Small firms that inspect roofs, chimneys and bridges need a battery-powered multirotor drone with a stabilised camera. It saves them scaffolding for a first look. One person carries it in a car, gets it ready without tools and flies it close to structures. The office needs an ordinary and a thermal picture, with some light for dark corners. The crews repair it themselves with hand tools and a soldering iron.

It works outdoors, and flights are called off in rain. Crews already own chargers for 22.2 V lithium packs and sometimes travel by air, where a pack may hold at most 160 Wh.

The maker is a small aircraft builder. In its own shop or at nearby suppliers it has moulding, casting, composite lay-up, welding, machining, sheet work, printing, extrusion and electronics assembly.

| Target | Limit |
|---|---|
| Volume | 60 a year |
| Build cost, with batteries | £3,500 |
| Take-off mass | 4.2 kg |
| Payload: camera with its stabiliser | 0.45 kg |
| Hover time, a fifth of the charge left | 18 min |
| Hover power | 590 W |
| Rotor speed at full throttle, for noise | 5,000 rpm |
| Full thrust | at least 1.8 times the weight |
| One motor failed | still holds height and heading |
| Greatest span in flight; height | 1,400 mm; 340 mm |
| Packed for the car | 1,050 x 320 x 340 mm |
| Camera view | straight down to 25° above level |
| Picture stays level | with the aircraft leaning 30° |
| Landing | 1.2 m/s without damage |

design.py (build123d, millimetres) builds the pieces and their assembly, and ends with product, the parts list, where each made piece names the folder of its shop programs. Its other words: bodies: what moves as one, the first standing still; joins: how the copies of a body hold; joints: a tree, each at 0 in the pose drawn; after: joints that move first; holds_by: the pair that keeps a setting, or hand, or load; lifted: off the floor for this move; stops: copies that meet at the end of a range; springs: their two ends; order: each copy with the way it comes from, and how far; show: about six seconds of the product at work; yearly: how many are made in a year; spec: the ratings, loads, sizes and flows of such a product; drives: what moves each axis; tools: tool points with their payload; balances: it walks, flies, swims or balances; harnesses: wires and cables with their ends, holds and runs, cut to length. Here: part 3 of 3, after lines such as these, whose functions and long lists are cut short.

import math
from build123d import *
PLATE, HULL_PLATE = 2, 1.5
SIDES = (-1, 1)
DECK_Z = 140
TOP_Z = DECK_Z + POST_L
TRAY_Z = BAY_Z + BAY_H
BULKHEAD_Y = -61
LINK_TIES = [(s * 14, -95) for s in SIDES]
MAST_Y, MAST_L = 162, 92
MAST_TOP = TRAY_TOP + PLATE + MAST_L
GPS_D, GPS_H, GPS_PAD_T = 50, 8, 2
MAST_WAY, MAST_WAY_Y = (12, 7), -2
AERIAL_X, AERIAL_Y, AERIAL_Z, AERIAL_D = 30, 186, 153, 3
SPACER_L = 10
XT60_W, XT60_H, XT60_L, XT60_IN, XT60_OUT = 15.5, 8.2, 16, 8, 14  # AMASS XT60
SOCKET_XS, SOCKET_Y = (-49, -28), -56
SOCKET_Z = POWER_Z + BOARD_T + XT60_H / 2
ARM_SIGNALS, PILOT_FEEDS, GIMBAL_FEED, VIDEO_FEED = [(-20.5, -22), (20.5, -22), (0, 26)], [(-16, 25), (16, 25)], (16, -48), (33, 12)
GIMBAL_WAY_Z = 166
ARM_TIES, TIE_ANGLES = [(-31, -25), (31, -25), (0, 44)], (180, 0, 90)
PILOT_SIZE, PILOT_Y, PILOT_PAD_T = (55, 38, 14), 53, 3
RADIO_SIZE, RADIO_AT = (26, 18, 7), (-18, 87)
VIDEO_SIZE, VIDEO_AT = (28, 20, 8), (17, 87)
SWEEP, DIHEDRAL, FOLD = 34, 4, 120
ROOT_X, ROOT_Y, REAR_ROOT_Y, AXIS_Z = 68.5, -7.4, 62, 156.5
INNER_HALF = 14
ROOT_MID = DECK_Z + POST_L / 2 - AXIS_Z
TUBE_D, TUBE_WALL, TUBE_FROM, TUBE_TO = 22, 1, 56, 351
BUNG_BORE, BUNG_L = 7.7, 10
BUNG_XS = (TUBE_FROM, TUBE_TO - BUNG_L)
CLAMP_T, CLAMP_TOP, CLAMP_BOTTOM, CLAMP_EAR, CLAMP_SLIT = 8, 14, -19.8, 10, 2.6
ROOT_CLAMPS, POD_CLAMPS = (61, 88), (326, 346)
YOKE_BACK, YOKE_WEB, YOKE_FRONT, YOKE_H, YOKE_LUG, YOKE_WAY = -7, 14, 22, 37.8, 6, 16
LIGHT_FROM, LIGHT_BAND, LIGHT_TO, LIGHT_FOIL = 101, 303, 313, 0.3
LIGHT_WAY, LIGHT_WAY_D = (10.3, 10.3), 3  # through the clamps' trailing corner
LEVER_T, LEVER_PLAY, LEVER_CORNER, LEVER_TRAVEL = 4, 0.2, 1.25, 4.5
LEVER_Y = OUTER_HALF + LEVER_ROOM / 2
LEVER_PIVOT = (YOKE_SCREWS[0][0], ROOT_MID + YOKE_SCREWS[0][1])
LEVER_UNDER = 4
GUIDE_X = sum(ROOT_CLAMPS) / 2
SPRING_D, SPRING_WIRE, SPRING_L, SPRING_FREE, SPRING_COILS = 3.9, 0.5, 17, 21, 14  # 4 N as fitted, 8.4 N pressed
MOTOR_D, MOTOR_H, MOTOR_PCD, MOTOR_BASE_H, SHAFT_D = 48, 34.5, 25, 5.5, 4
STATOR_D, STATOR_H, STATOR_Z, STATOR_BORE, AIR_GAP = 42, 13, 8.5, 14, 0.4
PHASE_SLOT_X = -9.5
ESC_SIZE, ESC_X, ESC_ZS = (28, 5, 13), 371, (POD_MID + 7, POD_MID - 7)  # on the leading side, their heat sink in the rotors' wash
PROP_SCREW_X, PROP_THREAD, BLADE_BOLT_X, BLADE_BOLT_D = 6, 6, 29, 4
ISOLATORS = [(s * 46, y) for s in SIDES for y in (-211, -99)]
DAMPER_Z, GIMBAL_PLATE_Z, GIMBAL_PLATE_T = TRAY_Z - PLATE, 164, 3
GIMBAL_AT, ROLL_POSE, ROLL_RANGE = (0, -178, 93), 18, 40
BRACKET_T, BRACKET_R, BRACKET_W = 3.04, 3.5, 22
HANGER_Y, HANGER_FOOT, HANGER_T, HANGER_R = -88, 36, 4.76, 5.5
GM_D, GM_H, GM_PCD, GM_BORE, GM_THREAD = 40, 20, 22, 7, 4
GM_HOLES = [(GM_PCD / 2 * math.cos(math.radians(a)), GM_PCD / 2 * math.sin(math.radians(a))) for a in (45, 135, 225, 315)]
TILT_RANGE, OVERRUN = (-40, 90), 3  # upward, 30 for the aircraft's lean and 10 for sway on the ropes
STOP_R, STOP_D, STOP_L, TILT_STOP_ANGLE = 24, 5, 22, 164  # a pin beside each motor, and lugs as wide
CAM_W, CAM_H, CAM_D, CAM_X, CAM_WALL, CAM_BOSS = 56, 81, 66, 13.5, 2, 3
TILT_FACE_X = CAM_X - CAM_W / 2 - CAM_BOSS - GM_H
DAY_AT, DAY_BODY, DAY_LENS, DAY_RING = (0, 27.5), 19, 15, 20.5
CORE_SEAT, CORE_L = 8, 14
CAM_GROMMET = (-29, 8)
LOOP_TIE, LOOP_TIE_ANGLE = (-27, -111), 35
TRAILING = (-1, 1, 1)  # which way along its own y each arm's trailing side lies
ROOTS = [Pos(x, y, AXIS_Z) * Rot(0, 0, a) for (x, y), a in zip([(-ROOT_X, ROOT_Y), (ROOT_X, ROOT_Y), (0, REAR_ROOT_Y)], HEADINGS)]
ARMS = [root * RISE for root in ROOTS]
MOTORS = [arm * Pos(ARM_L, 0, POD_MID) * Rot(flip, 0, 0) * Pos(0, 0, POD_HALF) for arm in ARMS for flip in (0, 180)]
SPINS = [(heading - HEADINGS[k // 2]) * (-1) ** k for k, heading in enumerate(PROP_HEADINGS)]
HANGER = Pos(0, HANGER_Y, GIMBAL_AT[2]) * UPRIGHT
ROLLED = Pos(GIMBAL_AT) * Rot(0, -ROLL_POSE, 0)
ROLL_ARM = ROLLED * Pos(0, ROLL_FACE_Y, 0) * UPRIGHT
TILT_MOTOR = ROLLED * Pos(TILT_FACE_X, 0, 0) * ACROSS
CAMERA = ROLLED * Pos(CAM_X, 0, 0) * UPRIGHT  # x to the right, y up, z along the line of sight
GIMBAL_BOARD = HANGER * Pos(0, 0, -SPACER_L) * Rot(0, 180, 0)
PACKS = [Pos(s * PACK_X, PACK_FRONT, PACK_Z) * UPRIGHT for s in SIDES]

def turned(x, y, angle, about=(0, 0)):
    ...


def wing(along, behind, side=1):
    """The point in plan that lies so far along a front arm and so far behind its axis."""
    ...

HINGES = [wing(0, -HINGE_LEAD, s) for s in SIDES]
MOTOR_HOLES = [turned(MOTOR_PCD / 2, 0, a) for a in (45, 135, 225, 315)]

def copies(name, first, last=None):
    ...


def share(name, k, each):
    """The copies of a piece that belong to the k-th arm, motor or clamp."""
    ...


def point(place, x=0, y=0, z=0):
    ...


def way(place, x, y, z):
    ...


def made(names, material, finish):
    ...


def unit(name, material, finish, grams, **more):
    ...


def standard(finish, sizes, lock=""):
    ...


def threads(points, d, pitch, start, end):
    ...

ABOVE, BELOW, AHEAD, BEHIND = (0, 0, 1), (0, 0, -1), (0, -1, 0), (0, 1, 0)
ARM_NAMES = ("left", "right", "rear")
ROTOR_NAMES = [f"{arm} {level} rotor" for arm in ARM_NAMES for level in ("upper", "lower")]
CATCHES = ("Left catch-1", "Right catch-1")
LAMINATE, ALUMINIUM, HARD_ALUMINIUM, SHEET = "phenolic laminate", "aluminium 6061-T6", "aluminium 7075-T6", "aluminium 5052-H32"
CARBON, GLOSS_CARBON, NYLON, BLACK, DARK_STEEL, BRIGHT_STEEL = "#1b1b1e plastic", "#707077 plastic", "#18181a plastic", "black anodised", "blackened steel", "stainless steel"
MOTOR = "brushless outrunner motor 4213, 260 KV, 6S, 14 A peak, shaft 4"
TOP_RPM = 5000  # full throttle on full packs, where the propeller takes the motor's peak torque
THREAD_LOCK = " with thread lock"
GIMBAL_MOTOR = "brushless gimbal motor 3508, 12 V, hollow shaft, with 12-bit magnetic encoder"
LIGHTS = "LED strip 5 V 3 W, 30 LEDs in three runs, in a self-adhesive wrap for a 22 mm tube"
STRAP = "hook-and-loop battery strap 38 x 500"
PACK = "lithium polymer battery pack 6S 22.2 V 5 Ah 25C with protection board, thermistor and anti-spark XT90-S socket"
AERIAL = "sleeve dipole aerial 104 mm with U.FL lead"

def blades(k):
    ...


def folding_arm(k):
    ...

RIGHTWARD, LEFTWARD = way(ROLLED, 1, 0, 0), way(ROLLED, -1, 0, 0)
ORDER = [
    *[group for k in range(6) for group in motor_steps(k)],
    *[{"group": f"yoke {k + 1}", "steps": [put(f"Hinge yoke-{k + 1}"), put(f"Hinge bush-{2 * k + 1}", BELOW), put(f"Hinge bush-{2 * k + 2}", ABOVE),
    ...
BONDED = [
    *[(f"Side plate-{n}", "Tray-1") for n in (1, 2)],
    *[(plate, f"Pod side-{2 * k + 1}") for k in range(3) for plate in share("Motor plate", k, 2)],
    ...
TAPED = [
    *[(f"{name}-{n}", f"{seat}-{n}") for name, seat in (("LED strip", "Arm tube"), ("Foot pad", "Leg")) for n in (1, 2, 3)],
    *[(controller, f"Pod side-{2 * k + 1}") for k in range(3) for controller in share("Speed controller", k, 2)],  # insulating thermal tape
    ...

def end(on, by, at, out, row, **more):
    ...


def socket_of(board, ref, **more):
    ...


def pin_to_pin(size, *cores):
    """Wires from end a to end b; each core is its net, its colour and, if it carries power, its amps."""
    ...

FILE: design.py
def lead(name, after, a, b, via, wires, holds=None, **more):
    return {"name": name, "after": after, "ends": {"a": a, "b": b}, "holds": holds or {}, "runs": [{"via": ["a", *via, "b"], **more}], "wires": wires}


def pack_lead(k):
    """Stays on the aircraft, and rises along the bulkhead, clear of the swaying gimbal plate; a pack is changed at the XT90 end."""
    s, plug, (x, y) = SIDES[k], SOCKET_XS[k], LINK_TIES[k]
    via = [98, [s * 22, -95, 236], [x, -114, 218], "tie", (73, 78)[k], [(x + plug) / 2, -72, 192]]
    return lead(f"Pack lead {k + 1}", f"XT60 plug-{k + 1}", end(f"Pack cap-{k + 1}", "XT90", point(PACKS[k]), AHEAD, ABOVE, keyed=EITHER),
                end(f"XT60 socket-{k + 1}", "XT60", (plug, SOCKET_Y - XT60_OUT + 2.5, SOCKET_Z + XT60_H / 2), AHEAD, LEFT, drawn=f"XT60 plug-{k + 1}", exit=ABOVE, keyed=EITHER),
                via, pin_to_pin("AWG12 silicone", ("GND", "black", 15), (f"PACK{k + 1}", "red", 15)),
                {"tie": {"tie": "Damper frame-1", "at": [x, y, DAMPER_Z - 4.6], "along": BEHIND}}, cover="braid")


def controller_pads(k, x, lean):
    """A row of pads on the k-th controller's open face; z is the way the wires leave, leaning along the arm."""
    t = TRAILING[k // 2]
    return ARMS[k // 2] * Location(Plane((ESC_X + x, t * (ESC_SIZE[1] - INNER_HALF), ESC_ZS[k % 2]), x_dir=ABOVE, z_dir=(lean, t, 0)))


def soldered(k, pads, **more):
    return end(f"Speed controller-{k + 1}", "solder", point(pads), way(pads, 0, 0, 1), way(pads, 1, 0, 0), **more)


def arm_harness(k):
    """Threaded and soldered on the bench with the pod open, and plugged in once the arm stands in the hull."""
    arm, side, fitted = ARMS[k], TRAILING[k], f"@{ARM_NAMES[k]} arm"
    holds = {name: {"by": bung, "at": point(arm, x + BUNG_L / 2), "along": way(arm, 1, 0, 0)} for name, bung, x in zip(("root", "tip"), share("Cable bung", k, 2), BUNG_XS)}
    holds["tie"] = {"tie": "Top plate-1", "at": [*ARM_TIES[k], TOP_Z - 4.1], "along": [*turned(1, 0, TIE_ANGLES[k]), 0], "after": "@top plate"}
    if k < 2:
        holds["sleeve"] = {"at": point(ROOTS[k], YOKE_FRONT + 3, 0, ROOT_MID), "along": way(ROOTS[k], 1, 0, 0)}
        bare, sleeved = [["tie", 70, [side * 48, -18, 170], [*wing(-8, 0, side), 162], "sleeve"]], ["sleeve", 37]
    else:
        bare, sleeved = [], ["tie", 85]
    ends = {"signals": socket_of("Power", f"J{k + 3}", after=fitted, keyed="by length: it reaches only its own socket")}
    runs, wires = [["signals", (28, 28, 33)[k], "tie"], *bare, {"via": [*sleeved, "root", 287, "tip"], "cover": "braid"}], []
    for n, level in enumerate(("upper", "lower")):
        m, feed = 2 * k + n, f"{level} feed"
        pads = controller_pads(m, 0, -1.5)
        ends[feed] = socket_of("Power", f"J{m + 11}", after=fitted, keyed=EITHER)
        ends[level] = soldered(m, pads, pins={pin: point(pads, x) for pin, x in (("+", 4.5), ("-", -4.5), ("S", 1), ("G", -1))})
        runs += [[feed, 36 if k == 2 else 34 + n, "tie"], ["tip", 29, level]]
        wires += [[f"VM{m + 1}", f"{feed}.2", f"{level}.+", "AWG16 silicone red", 5], ["GND", f"{feed}.1", f"{level}.-", "AWG16 silicone black", 5],
                  [f"PWM{m + 1}", f"signals.{2 * n + 1}", f"{level}.S", "AWG28 silicone white"], ["GND", f"signals.{2 * n + 2}", f"{level}.G", "AWG28 silicone brown"]]
    return {"name": f"{ARM_NAMES[k].title()} arm", "after": f"Speed controller-{2 * k + 1}", "ends": ends, "holds": holds, "runs": runs, "wires": wires}


def motor_lead(k):
    motor = MOTORS[k]
    return lead(f"Motor lead {k + 1}", f"Speed controller-{k + 1}", end(f"Motor base-{k + 1}", "lead", point(motor, PHASE_SLOT_X), way(motor, 0, 0, -1), way(motor, 0, 1, 0), pitch=2.6),
                soldered(k, controller_pads(k, 10, 1), pitch=3.5), [18], pin_to_pin("AWG18 silicone", *[(phase, "black", 6) for phase in "UVW"]))


def light_lead(k):
    arm, t, (y, z) = ARMS[k], TRAILING[k], LIGHT_WAY
    band = arm * Rot(-45 * t, 0, 0) * Pos(LIGHT_TO, 0, TUBE_D / 2 + LIGHT_FOIL)
    return lead(f"Light lead {k + 1}", f"Speed controller-{2 * k + 1}", soldered(2 * k, controller_pads(2 * k, -11, 0) * Pos(4, 0, 0), pitch=1.5),
                end(f"LED strip-{k + 1}", "lead", point(band), way(band, 1, 0, 0.5), way(band, 0, 1, 0), pitch=1.2),
                [33, point(arm, POD_CLAMPS[1], t * y, z), "clamp", 28, point(arm, POD_CLAMPS[0], t * y, z)], pin_to_pin("AWG28 silicone", ("+5V_ARM", "red", 0.6), ("GND", "black", 0.6)),
                {"clamp": {"by": "glue", "on": f"Tube clamp-{4 * k + 4}", "at": point(arm, POD_CLAMPS[1] - CLAMP_T / 2 - 1, t * y, z), "along": way(arm, -1, 0, 0)}}, cover="shrink")


def pilot_socket(ways, x, y, **more):
    return end("Autopilot-1", f"JST GH {ways}", (x, PILOT_Y + y, DECK_Z + PILOT_PAD_T + PILOT_SIZE[2]), ABOVE, RIGHT, **more)


def aerial_lead(n, side, radio, height):
    return {"name": f"Aerial lead {n}", "after": f"Aerial stem-{n}",
            "ends": {"a": end(f"Aerial stem-{n}", "lead", (side * AERIAL_X, AERIAL_Y, AERIAL_Z), (-side, 0, 0), ABOVE),
                     "b": end(radio, "U.FL", (side * 28, 93, DECK_Z + height), ABOVE, RIGHT, exit=BEHIND)},
            "holds": {"tape": {"by": "tape", "on": "Bottom plate-1", "at": [side * 31, 140, DECK_Z + 0.7], "along": AHEAD}},
            "runs": [["a", 60, [side * 20, 177, 151], "tape", 50, "b"]], "cables": [{"kind": "coax 1.13", "d": 1.13, "from": "a", "to": "b"}]}


def gimbal_motor_wires(axis):
    return pin_to_pin("AWG30 silicone", (f"{axis}_ANGLE", "white"), ("+3V3", "grey", 0.02), ("GND", "black", 0.02), *[(f"{axis}_{phase}", "black", 0.5) for phase in "WVU"])


def core_lead(core, ref, net, at, via):
    back = end(f"{core} camera-1", "lead", point(CAMERA, *at, CAM_D / 2 - CORE_SEAT - CORE_L), BEHIND, RIGHTWARD, pitch=1.2)
    return lead(f"{core} camera lead", "Camera screw-1", socket_of("Camera", ref), back, via, pin_to_pin("AWG30", ("+12V", "red", 0.1), ("GND", "black", 0.1), (net, "yellow")),
                cover="twisted")


# VBAT, VM  22.2 V from two 6S packs in parallel, charged and flown as a pair (pack leads, 50 A fuses F1 and F2), through the power board's shunt.
#           27 A in hover, and 84 A for seconds at full throttle on full packs: 42 A a pack lead, 14 A a motor. The wires list their hover currents
# VM1-VM6   a 15 A fuse (F11 to F16) and an XT30 socket for each speed controller (arm harness).
# +5V       3 A converter U10 (fuse F10): autopilot, and from its sockets the satellite and radio receivers.
# +12V      3 A converter U20 (fuse F20): video transmitter (video lead), gimbal board (gimbal feed), cameras and two lamps of 0.4 W (camera loop).
# +3V3      regulators on the gimbal board (controller, both encoders) and on the camera board (gyro).
# +5V_ARM   1 A from each upper speed controller: that arm's LED strip (light lead).
# Rotors    a 35 A speed controller for each motor (motor lead), on autopilot outputs 1 to 6 (output lead, arm harness).
# Gimbal    drivers U10 and U20 of the gimbal board, 2.5 A; each motor's lead also carries its encoder. The gyro comes by the camera loop.
# Downlink  the autopilot picks the day or thermal camera and writes charge, height and satellites over the video (display lead), and reports them by radio (receiver lead).
# Stop      the transmitter's switch disarms all six outputs, a controller stops when its signal fails, and the XT90 plugs isolate the packs.
LEFT, RIGHT = (-1, 0, 0), (1, 0, 0)
EITHER = "in parallel: either socket serves"
VIDEO_CORES = ("DAY", "yellow"), ("GND", "brown"), ("THERMAL", "orange")
HARNESSES = [
    *[pack_lead(k) for k in range(2)], *[arm_harness(k) for k in range(3)], *[motor_lead(k) for k in range(6)], *[light_lead(k) for k in range(3)],
    lead("Autopilot supply", "Autopilot-1", socket_of("Power", "J6"), pilot_socket(6, PILOT_FEEDS[0][0], -11), [31, [PILOT_FEEDS[0][0], 33, 169]],
         pin_to_pin("AWG28", ("+5V", "red", 0.3), ("+5V", "red", 0.3), ("AMPS", "white"), ("VOLTS", "yellow"), ("GND", "black", 0.3), ("GND", "black", 0.3))),
    lead("Output lead", "Autopilot-1", socket_of("Power", "J7"), pilot_socket(10, PILOT_FEEDS[1][0], -11), [31, [PILOT_FEEDS[1][0], 33, 169]],
         pin_to_pin("AWG28", (None, None), *[(f"PWM{n}", "white") for n in range(1, 7)], ("TILT", "green"), ("LIGHT", "blue"), ("GND", "black"))),
    lead("Receiver lead", "Autopilot-1", end("Radio receiver-1", "JST GH 4", (-16, 83, DECK_Z + RADIO_SIZE[2]), ABOVE, RIGHT), pilot_socket(4, -16, 12), [35, [-16, 75, 167]],
         pin_to_pin("AWG28", ("+5V", "red", 0.1), ("TELEMETRY", "green"), ("STICKS", "white"), ("GND", "black", 0.1))),
    lead("Display lead", "Autopilot-1", end("Video transmitter-1", "JST GH 3", (14, 82, DECK_Z + VIDEO_SIZE[2]), ABOVE, RIGHT), pilot_socket(3, 14, 12), [34, [14, 75, 167]],
         pin_to_pin("AWG28", ("DISPLAY_TX", "green"), ("DISPLAY_RX", "white"), ("GND", "black"))),
    lead("Satellite lead", "Satellite receiver-1", end("Satellite receiver-1", "lead", (0, MAST_Y + MAST_WAY_Y, MAST_TOP + PLATE + GPS_PAD_T), BELOW, RIGHT, pitch=1),
         pilot_socket(8, 15, 3, after="@tray"), [48, "mast", 122, [0, MAST_Y + MAST_WAY_Y, TRAY_Z], [2, 148, 198], "tape", 115, [15, 70, 202], [15, 36, 196], [15, 54, 184]],
         pin_to_pin("AWG28", ("+5V", "red", 0.06), ("TX", "green"), ("RX", "blue"), ("SCL", "white"), ("SDA", "yellow"), ("GND", "black", 0.06)),
         {"mast": {"tie": "Mast post-3", "at": [6, MAST_Y - 7, MAST_TOP - 43], "along": BELOW},
          "tape": {"by": "tape", "on": "Tray-1", "at": [15, 112, TRAY_Z - 1.6], "along": AHEAD}}, cover="braid"),
    lead("Video lead", "Autopilot-1", socket_of("Power", "J9"), end("Video transmitter-1", "JST GH 5", (26, 82, DECK_Z + VIDEO_SIZE[2]), ABOVE, RIGHT),
         [88, [32, 22, 166], [26, 62, 163]], pin_to_pin("AWG28", ("+12V", "red", 0.25), ("GND", "black", 0.25), *VIDEO_CORES), cover="twisted"),
    aerial_lead(1, -1, "Radio receiver-1", RADIO_SIZE[2]), aerial_lead(2, 1, "Video transmitter-1", VIDEO_SIZE[2]),
    lead("Gimbal feed", "@gimbal", socket_of("Power", "J8"), socket_of("Gimbal", "J1"),
         [102, [GIMBAL_FEED[0], BULKHEAD_Y, GIMBAL_WAY_Z], [20, -74, 152], [14, -70, 132], [4, -56, 122]],
         pin_to_pin("AWG28 silicone", ("+12V", "red", 0.5), ("+12V", "red", 0.5), ("GND", "black", 0.5), ("TILT", "green"), ("LIGHT", "blue"), ("GND", "black", 0.5), *VIDEO_CORES),
         cover="braid"),
    lead("Roll motor lead", "Gimbal board screw-1", end("Gimbal motor stator-1", "lead", point(HANGER, 0, -GM_D / 2, HANGER_T + 2.7), BELOW, RIGHT, pitch=1),
         socket_of("Gimbal", "J2"), [62, [2, -88, 61], [7, -64, 61]], gimbal_motor_wires("ROLL")),
    lead("Tilt motor lead", "Gimbal board screw-1", end("Gimbal motor stator-2", "lead", point(TILT_MOTOR, GM_D / 2, 0, 2.7), BEHIND, way(ROLLED, 0, 0, 1), pitch=1),
         socket_of("Gimbal", "J3", fitted_in_place=True),
         [50, point(ROLLED, TILT_FACE_X + 3, 52), "tie", 107, point(ROLL_ARM, z=-3), point(GIMBAL_BOARD, z=4), point(GIMBAL_BOARD, 3, -10, 19)], gimbal_motor_wires("TILT"),
         {"tie": {"tie": "Roll arm-1", "at": point(ROLL_ARM, -24, 0, BRACKET_T + 1.3), "along": RIGHTWARD}}),
    lead("Camera loop", "Tilt motor screw-5", socket_of("Gimbal", "J4"), socket_of("Camera", "J1", fitted_in_place=True),
         [111, [-27, -58, 106], [-30, -76, 126], [-17, -98, 153], "tie", 217, [-56, -135, 154], [-70, -165, 126], [-62, -192, 84], [-40, -194, 56], "grommet", 65,
          point(CAMERA, -12, -24, -4), point(CAMERA, -2, -8, -6)],
         pin_to_pin("AWG28 silicone", ("+12V", "red", 0.3), ("GND", "black", 0.2), ("SCL", "white"), ("SDA", "green"), ("LAMP", "blue", 0.14), *VIDEO_CORES),
         {"tie": {"tie": "Gimbal plate-1", "at": [*LOOP_TIE, GIMBAL_PLATE_Z - 2], "along": [*turned(-1, 0, LOOP_TIE_ANGLE), 0]},
          "grommet": {"by": "Grommet-1", "at": point(CAMERA, 1 - CAM_W / 2, *CAM_GROMMET), "along": RIGHTWARD}}, cover="braid"),
    core_lead("Day", "J2", "DAY", DAY_AT, [35, point(CAMERA, 9, 21, 1)]), core_lead("Thermal", "J3", "THERMAL", (4, -16), [29, point(CAMERA, 12, -11, 3)]),
]

product = {
    "name": "Coaxial Y6 inspection drone with gimbal camera",
    "yearly": 60,
    "pieces": {
        **made(("Side plate", "Bulkhead", "Mast foot", "Mast plate", "Root cap", "Gimbal plate", "Camera back"), LAMINATE, CARBON),
        **made(("Tray", "Damper frame", "Camera side"), LAMINATE, GLOSS_CARBON),
        **made(("Tray post", "Mast post", "Tube clamp", "Hinge yoke", "Root block", "Catch guide", "Propeller hub", "Rope clamp"), ALUMINIUM, BLACK),
        **made(("Aerial holder", "Leg", "Pod end", "Motor cap", "Camera body"), "PA12", NYLON),
        **made(("Bottom plate", "Arm tube", "Root cheek", "Rear cheek", "Motor plate", "Hub plate"), "carbon fibre", CARBON),
        **made(["Top plate"], "carbon fibre", GLOSS_CARBON),
        **made(["Pod side"], HARD_ALUMINIUM, BLACK),  # cools the speed controllers
        **made(("Hull post", "Hinge pin"), HARD_ALUMINIUM, "#a9a9b0 anodised"),
        **made(("Left catch", "Right catch"), HARD_ALUMINIUM, "#d8242c anodised"),
        **made(("Gimbal hanger", "Roll arm"), SHEET, BLACK),
        **made(["Catch bush"], "stainless steel 303", BRIGHT_STEEL), **made(["Catch spring"], "stainless steel 304", BRIGHT_STEEL),
        **made(["Grip strip"], "rubber EPDM", "#bcbcc6 rubber"), **made(["Foot pad"], "rubber EPDM", "black rubber"),
        **made(("Autopilot pad", "Mast pad", "Cable bung"), "foam", "black foam"),
        **made(("Power board", "Gimbal board"), "FR4", "black plastic"), **made(["Camera board"], "FR4", "white plastic"),  # the finish is solder mask
        "Motor base": unit(MOTOR, "aluminium 7075", BLACK, 20, threads=threads(MOTOR_HOLES, 3, 0.5, 0, MOTOR_BASE_H)),
        "Motor stator": unit(MOTOR, "copper on silicon steel", "copper", 70),
        "Motor bearing": unit(MOTOR, "bearing steel", "steel", 1.7),
        "Motor bell": unit(MOTOR, "aluminium and steel", BLACK, 50, threads=threads([(s * PROP_SCREW_X, 0) for s in SIDES], 3, 0.5, MOTOR_H, MOTOR_H - PROP_THREAD)),
        "Upper propeller blade": unit("carbon propeller blade 18 x 6.1, CCW", "carbon fibre", "#38383c plastic", 12),
        "Lower propeller blade": unit("carbon propeller blade 18 x 6.1, CW", "carbon fibre", "#38383c plastic", 12),
        "Blade washer": unit("ptfe washer 8.2 x 14 x 0.3", "PTFE", "white plastic", 0.07),
        "Wave washer": unit("wave spring washer 8 x 14 x 0.15, for 8 mm shaft, 25 N", "spring steel", "bright steel", 0.12, flexible=True),
        "Speed controller": unit("brushless speed controller (ESC) 35 A, 6S, with heat plate and 5 V 1 A output", "FR4", "black plastic", 7),
        "LED strip": unit(LIGHTS, "polyimide", "white plastic", 4, flexible=True),  # three lengths off the reel, joined and jacketed by the supplier
        "LED strip jacket": unit(LIGHTS, "soft PVC", "#41444e plastic", 8, flexible=True),
        "Battery pack": unit(PACK, "lithium polymer", "#e4e4e8 plastic", 655),
        "Pack cap": unit(PACK, "ABS", "black plastic", 25),
        "Fold buffer": unit("silicone tube 5 x 7, 39.5 long", "silicone", "black rubber", 0.9),
        "XT60 socket": unit("XT60PW-M board socket, 60 A peak", "PA6", "#f08a14 plastic", 4),
        "XT60 plug": unit("XT60 cable plug, angled, 60 A peak", "PA6", "#f08a14 plastic", 4),
        "Autopilot": unit("flight controller 5 V 2 W with gyros, accelerometers, barometer and buzzer, 8 outputs, 3 serial ports", "ABS", "#303034 plastic", 37),
        "Radio receiver": unit("radio control receiver 2.4 GHz with telemetry, two-way serial, 5 V 0.5 W", "ABS", "black plastic", 6),
        "Video transmitter": unit("video transmitter 5.8 GHz with two-camera selector and on-screen display, serial control, 12 V 3 W", "aluminium", BLACK, 12),
        "Satellite receiver": unit("GNSS receiver with compass, 50 mm, 5 V 0.3 W", "ASA", "white plastic", 24),
        "Aerial stem": unit(AERIAL, "PA6", "#35b4ee plastic", 1.5),
        "Aerial tip": unit(AERIAL, "PVC", "black plastic", 0.6),
        "Strap": unit(STRAP, "fabric", "#1262e0 fabric", 6, flexible=True),
        "Strap tail": unit(STRAP, "fabric", "black fabric", 2, flexible=True),
        "Strap washer": unit("large or penny washer ISO7093 M3, 9 x 0.8, zinc steel", "mild steel", "zinc steel", 0.35),
        "Wire rope": unit("stainless wire rope 7 x 19, 1.5 mm, in a soft PVC jacket of 3 mm, 78 long", "stainless steel 316", "#5c5f66 plastic", 1.3),
        "Gimbal motor stator": unit(GIMBAL_MOTOR, "aluminium and copper", BLACK, 38, threads=threads(GM_HOLES, 2.5, 0.45, 0, GM_THREAD)),
        "Gimbal motor rotor": unit(GIMBAL_MOTOR, "aluminium and steel", BLACK, 26, threads=threads(GM_HOLES, 2.5, 0.45, GM_H, GM_H - GM_THREAD)),
        "Day camera": unit("video camera module 19 x 19 with M12 lens, 12 V 1 W", "ABS", "#2c2c32 plastic", 10),
        "Thermal camera": unit("thermal camera core 21 x 21 with lens, video out, 12 V 1 W", "aluminium", "blackened steel", 26),
        "Lamp lens": unit("LED collimator lens 16 mm with reflector, 25 degrees", "acrylic", "chrome", 1.3),
        "Grommet": unit("rubber grommet for a 6 mm hole, 6 x 4, 2 mm panel", "rubber EPDM", "black rubber", 0.2),
        "Yoke grommet": unit("nylon cable grommet for a 16 mm hole, bore 14, 8 long", "PA6", "black plastic", 0.6),

        "Rail nut": unit("knurled broaching press nut KF2-M3 for laminate, hole 4.2", "steel", "zinc steel", 0.3, threads=threads([(0, 0)], 3, 0.5, 1.5, -1.5)),
        "Hinge bush": unit("flanged plain bush 6 x 8 x 6, flange 12, plastic", "filled pa6 with solid lubricant", "dark grey plastic", 0.28),
        "Power board spacer": unit("aluminium round spacer M3 x 10, threaded, outside 6", "aluminium", BLACK, 0.6, threads=threads([(0, 0)], 3, 0.5, 0, SPACER_L)),
        "Gimbal board spacer": unit("aluminium round spacer M2.5 x 10, threaded, outside 5", "aluminium", BLACK, 0.4, threads=threads([(0, 0)], 2.5, 0.45, 0, SPACER_L)),
        "Stop pin": unit("aluminium round spacer M2.5 x 22, threaded, outside 5", "aluminium", BLACK, 0.9, threads=threads([(0, 0)], 2.5, 0.45, 0, STOP_L)),
        **dict.fromkeys(("Tube pin", "Yoke pin"), unit("slotted spring pin ISO 8752 2.5 x 6, heavy duty, stainless", "stainless spring steel 301", BRIGHT_STEEL, 0.14, flexible=True)),
        **standard(DARK_STEEL, {"Inner clamp bolt": "ISO7380 M4x40", "Inner root bolt": "ISO7380 M4x45", "Clamp washer": "ISO7089 M4", "Clamp nut": "ISO10511 M4",
                                "Root nut": "ISO10511 M4", "Strap screw": "ISO7380 M3x10", "Strap nut": "ISO10511 M3", "Holder screw": "TAPPING 2.2x6.5", "Camera screw": "TAPPING 2.2x6.5"}),
        **standard(BRIGHT_STEEL, {"Outer clamp bolt": "ISO7380 M4x40", "Outer root bolt": "ISO7380 M4x45", "Pod washer": "ISO7089 M4", "Root washer": "ISO7089 M4",
                                  "Hinge washer": "ISO7089 M3"}),
        **standard(DARK_STEEL, {"Tray screw": "ISO7380 M3x8", "Block screw": "ISO7380 M3x8", "Yoke screw": "ISO7380 M3x8", "Catch screw": "ISO7380 M3x12",
                                "Power board screw": "ISO7380 M3x6", "Motor screw": "ISO7380 M3x6", "Rail screw": "ISO7380 M3x6", "Mast foot screw": "ISO7380 M3x10",
                                "Mast top screw": "ISO7380 M3x8", "Hanger screw": "ISO7380 M2.5x6", "Spacer screw": "ISO7380 M2.5x8", "Gimbal board screw": "ISO7380 M2.5x6",
                                "Roll motor screw": "ISO7380 M2.5x8", "Roll arm screw": "ISO7380 M2.5x6", "Tilt motor screw": "ISO7380 M2.5x8", "Stop screw": "ISO7380 M2.5x8"}, THREAD_LOCK),
        **standard(BRIGHT_STEEL, {"Hull screw": "ISO7380 M3x8", "Hinge screw": "ISO7380 M3x8", "Blade bolt": "ISO7380 M4x10", "Hub screw": "ISO7380 M3x16",
                                  "Rope clamp screw": "ISO7045 M2x6"}, THREAD_LOCK),
    },
    "bodies": {
        "hull": ["Bottom plate-1"],  # with the gimbal plate and hanger, which sway on their wire ropes
        **{f"{ARM_NAMES[k]} arm": folding_arm(k) for k in range(2)},
        **{f"{ARM_NAMES[k]} catch": [CATCHES[k]] for k in range(2)},
        **{name: [f"Motor bell-{k + 1}", f"Propeller hub-{k + 1}", f"Hub plate-{k + 1}", *blades(k), *share("Blade washer", k, 4), *share("Wave washer", k, 2),
                  *share("Blade bolt", k, 2), *share("Hub screw", k, 2)]
           for k, name in enumerate(ROTOR_NAMES)},  # each blade can swing on its boss against the wave washer's friction
        "roll arm": ["Roll arm-1", "Gimbal motor rotor-1", "Gimbal motor stator-2", "Motor cap-1", "Stop pin-2", "Stop screw-2",
                     *copies("Roll arm screw", 1, 4), *copies("Tilt motor screw", 1, 4)],
        "camera": ["Camera body-1", "Camera back-1", "Camera side-1", "Camera board-1", "Day camera-1", "Thermal camera-1", "Gimbal motor rotor-2", "Grommet-1",
                   *copies("Lamp lens", 1, 2), *copies("Camera screw", 1, 12), *copies("Tilt motor screw", 5, 8)],
    },
    "joins": [
        *[[clamp, f"Arm tube-{k + 1}", "clamp"] for k in range(3) for clamp in share("Tube clamp", k, 4)],
        *[[half, rope, "clamp"] for k in range(8) for rope in share("Wire rope", k % 4, 2) for half in (f"Rope clamp-{k + 1}", ("Damper frame-1", "Gimbal plate-1")[k // 4])],
        *[[bush, f"Hinge yoke-{k + 1}", "press"] for k in range(2) for bush in share("Hinge bush", k, 2)],
        *[[pin, f"Hinge yoke-{k + 1}", "press"] for k in range(2) for pin in share("Yoke pin", k, 4)],
        *[[pin, clamp, "press"] for k in range(3) for pin, clamp in zip(share("Tube pin", k, 2), share("Tube clamp", k, 4)[::3])],
        *[[nut, "Damper frame-1", "press"] for nut in copies("Rail nut", 1, 6)],
        *[[f"XT60 socket-{n}", "Power board-1", "solder"] for n in (1, 2)],
        *[[f"XT60 plug-{n}", f"XT60 socket-{n}", "press"] for n in (1, 2)],  # held by its sprung contacts
        *[["Strap-1", held, "tie"] for held in ("Tray-1", "Battery pack-1", "Battery pack-2")],  # closed on itself by hook and loop
        *[[*pair, "glue"] for pair in BONDED],
        *[[*pair, "glue"] for pair in TAPED],  # adhesive backing or double-sided tape, which peels for a repair
    ],
    "joints": [
        *[{"name": f"{ARM_NAMES[k]} fold", "type": "hinge", "on": "hull", "moves": f"{ARM_NAMES[k]} arm", "at": [*HINGES[k], AXIS_Z + ROOT_MID], "axis": [0, 0, TRAILING[k]],
           "range": [0, FOLD], "holds_by": [CATCHES[k], "Top plate-1"], "lifted": True,
           "after": {f"{ARM_NAMES[k]} catch": LEVER_TRAVEL, **{ROTOR_NAMES[m]: -SPINS[m] % 180 for m in (2 * k, 2 * k + 1, 4, 5)}}} for k in range(2)],
        *[{"name": f"{ARM_NAMES[k]} catch", "type": "hinge", "on": f"{ARM_NAMES[k]} arm", "moves": f"{ARM_NAMES[k]} catch",
           "at": point(ROOTS[k], LEVER_PIVOT[0], TRAILING[k] * LEVER_Y, LEVER_PIVOT[1]), "axis": way(ROOTS[k], 0, 1, 0), "range": [0, LEVER_TRAVEL]} for k in range(2)],
        *[{"name": name, "type": "hinge", "on": f"{ARM_NAMES[k // 2]} arm" if k < 4 else "hull", "moves": name, "at": point(MOTORS[k], z=STATOR_Z), "axis": way(MOTORS[k], 0, 0, 1)}
          for k, name in enumerate(ROTOR_NAMES)],
        # The gimbal's controller keeps these ranges; without power, the stop pins end them just beyond.
        {"name": "gimbal roll", "type": "hinge", "on": "hull", "moves": "roll arm", "at": point(ROLL_ARM, z=-GM_H / 2), "axis": [0, 1, 0],
         "range": [ROLL_POSE - ROLL_RANGE, ROLL_POSE + ROLL_RANGE]},
        {"name": "gimbal tilt", "type": "hinge", "on": "roll arm", "moves": "camera", "at": point(TILT_MOTOR, z=GM_H / 2), "axis": RIGHTWARD, "range": list(TILT_RANGE)},
    ],
    "stops": [stop for k in range(2) for stop in (
        {"joint": f"{ARM_NAMES[k]} fold", "at": 0, "between": [f"Root cheek-{2 * k + 1}", f"Hull post-{k + 1}"]},
        {"joint": f"{ARM_NAMES[k]} fold", "at": FOLD, "between": [f"Catch guide-{k + 1}", f"Fold buffer-{k + 1}"]},
        {"joint": f"{ARM_NAMES[k]} catch", "at": 0, "between": [CATCHES[k], "Top plate-1"]},
        {"joint": f"{ARM_NAMES[k]} catch", "at": LEVER_TRAVEL, "between": [CATCHES[k], f"Catch guide-{k + 1}"]})],
    "springs": [{"copy": f"Catch spring-{k + 1}", "from": [f"{ARM_NAMES[k]} arm", point(ARMS[k], GUIDE_X, TRAILING[k] * LEVER_Y, LEVER_UNDER - SPRING_L)],
                 "to": [f"{ARM_NAMES[k]} catch", point(ARMS[k], GUIDE_X, TRAILING[k] * LEVER_Y, LEVER_UNDER)]} for k in range(2)],
    "drives": [
        *[{"joint": name, "by": [f"Motor stator-{k + 1}", f"Motor bell-{k + 1}"], "rated": 0.32, "peak": 0.5, "speed": TOP_RPM * 6} for k, name in enumerate(ROTOR_NAMES)],
        *[{"joint": name, "by": [f"Gimbal motor stator-{n}", f"Gimbal motor rotor-{n}"], "rated": 0.08, "peak": 0.15, "speed": 100} for n, name in ((1, "gimbal roll"), (2, "gimbal tilt"))],
    ],
    "tools": [{"on": "Damper frame-1", "at": [0, ISOLATORS[1][1], DAMPER_Z], "payload_kg": 0.45}],
    "balances": True,
    "harnesses": HARNESSES,
    "order": ORDER,
    "show": [
        {"move": {"gimbal roll": ROLL_POSE, **{name: 360 for name in ROTOR_NAMES}}, "seconds": 1},
        {"move": {"gimbal tilt": 90, **{name: 1440 for name in ROTOR_NAMES}}, "seconds": 1.2, "steady": True, "light": True},
        {"move": {"gimbal tilt": -20, "gimbal roll": ROLL_POSE + 30, **{name: 2520 for name in ROTOR_NAMES}}, "seconds": 1.2, "steady": True},
        {"move": {"gimbal tilt": 0, "gimbal roll": ROLL_POSE, **{name: 2880 + -spin % 180 for name, spin in zip(ROTOR_NAMES, SPINS)}}, "seconds": 1},
        {"move": {"left catch": LEVER_TRAVEL, "right catch": LEVER_TRAVEL}, "seconds": 0.3},
        {"move": {"left fold": FOLD, "right fold": FOLD}, "seconds": 1.5},
        {"move": {"left catch": 0, "right catch": 0}, "seconds": 0.2},
    ],
    "spec": {"grams": 4200, "volts": 22.2, "watts": 590, "run_hours": 0.3, "use": "outdoor", "rpm": TOP_RPM},  # unsealed, so in dry weather only
}
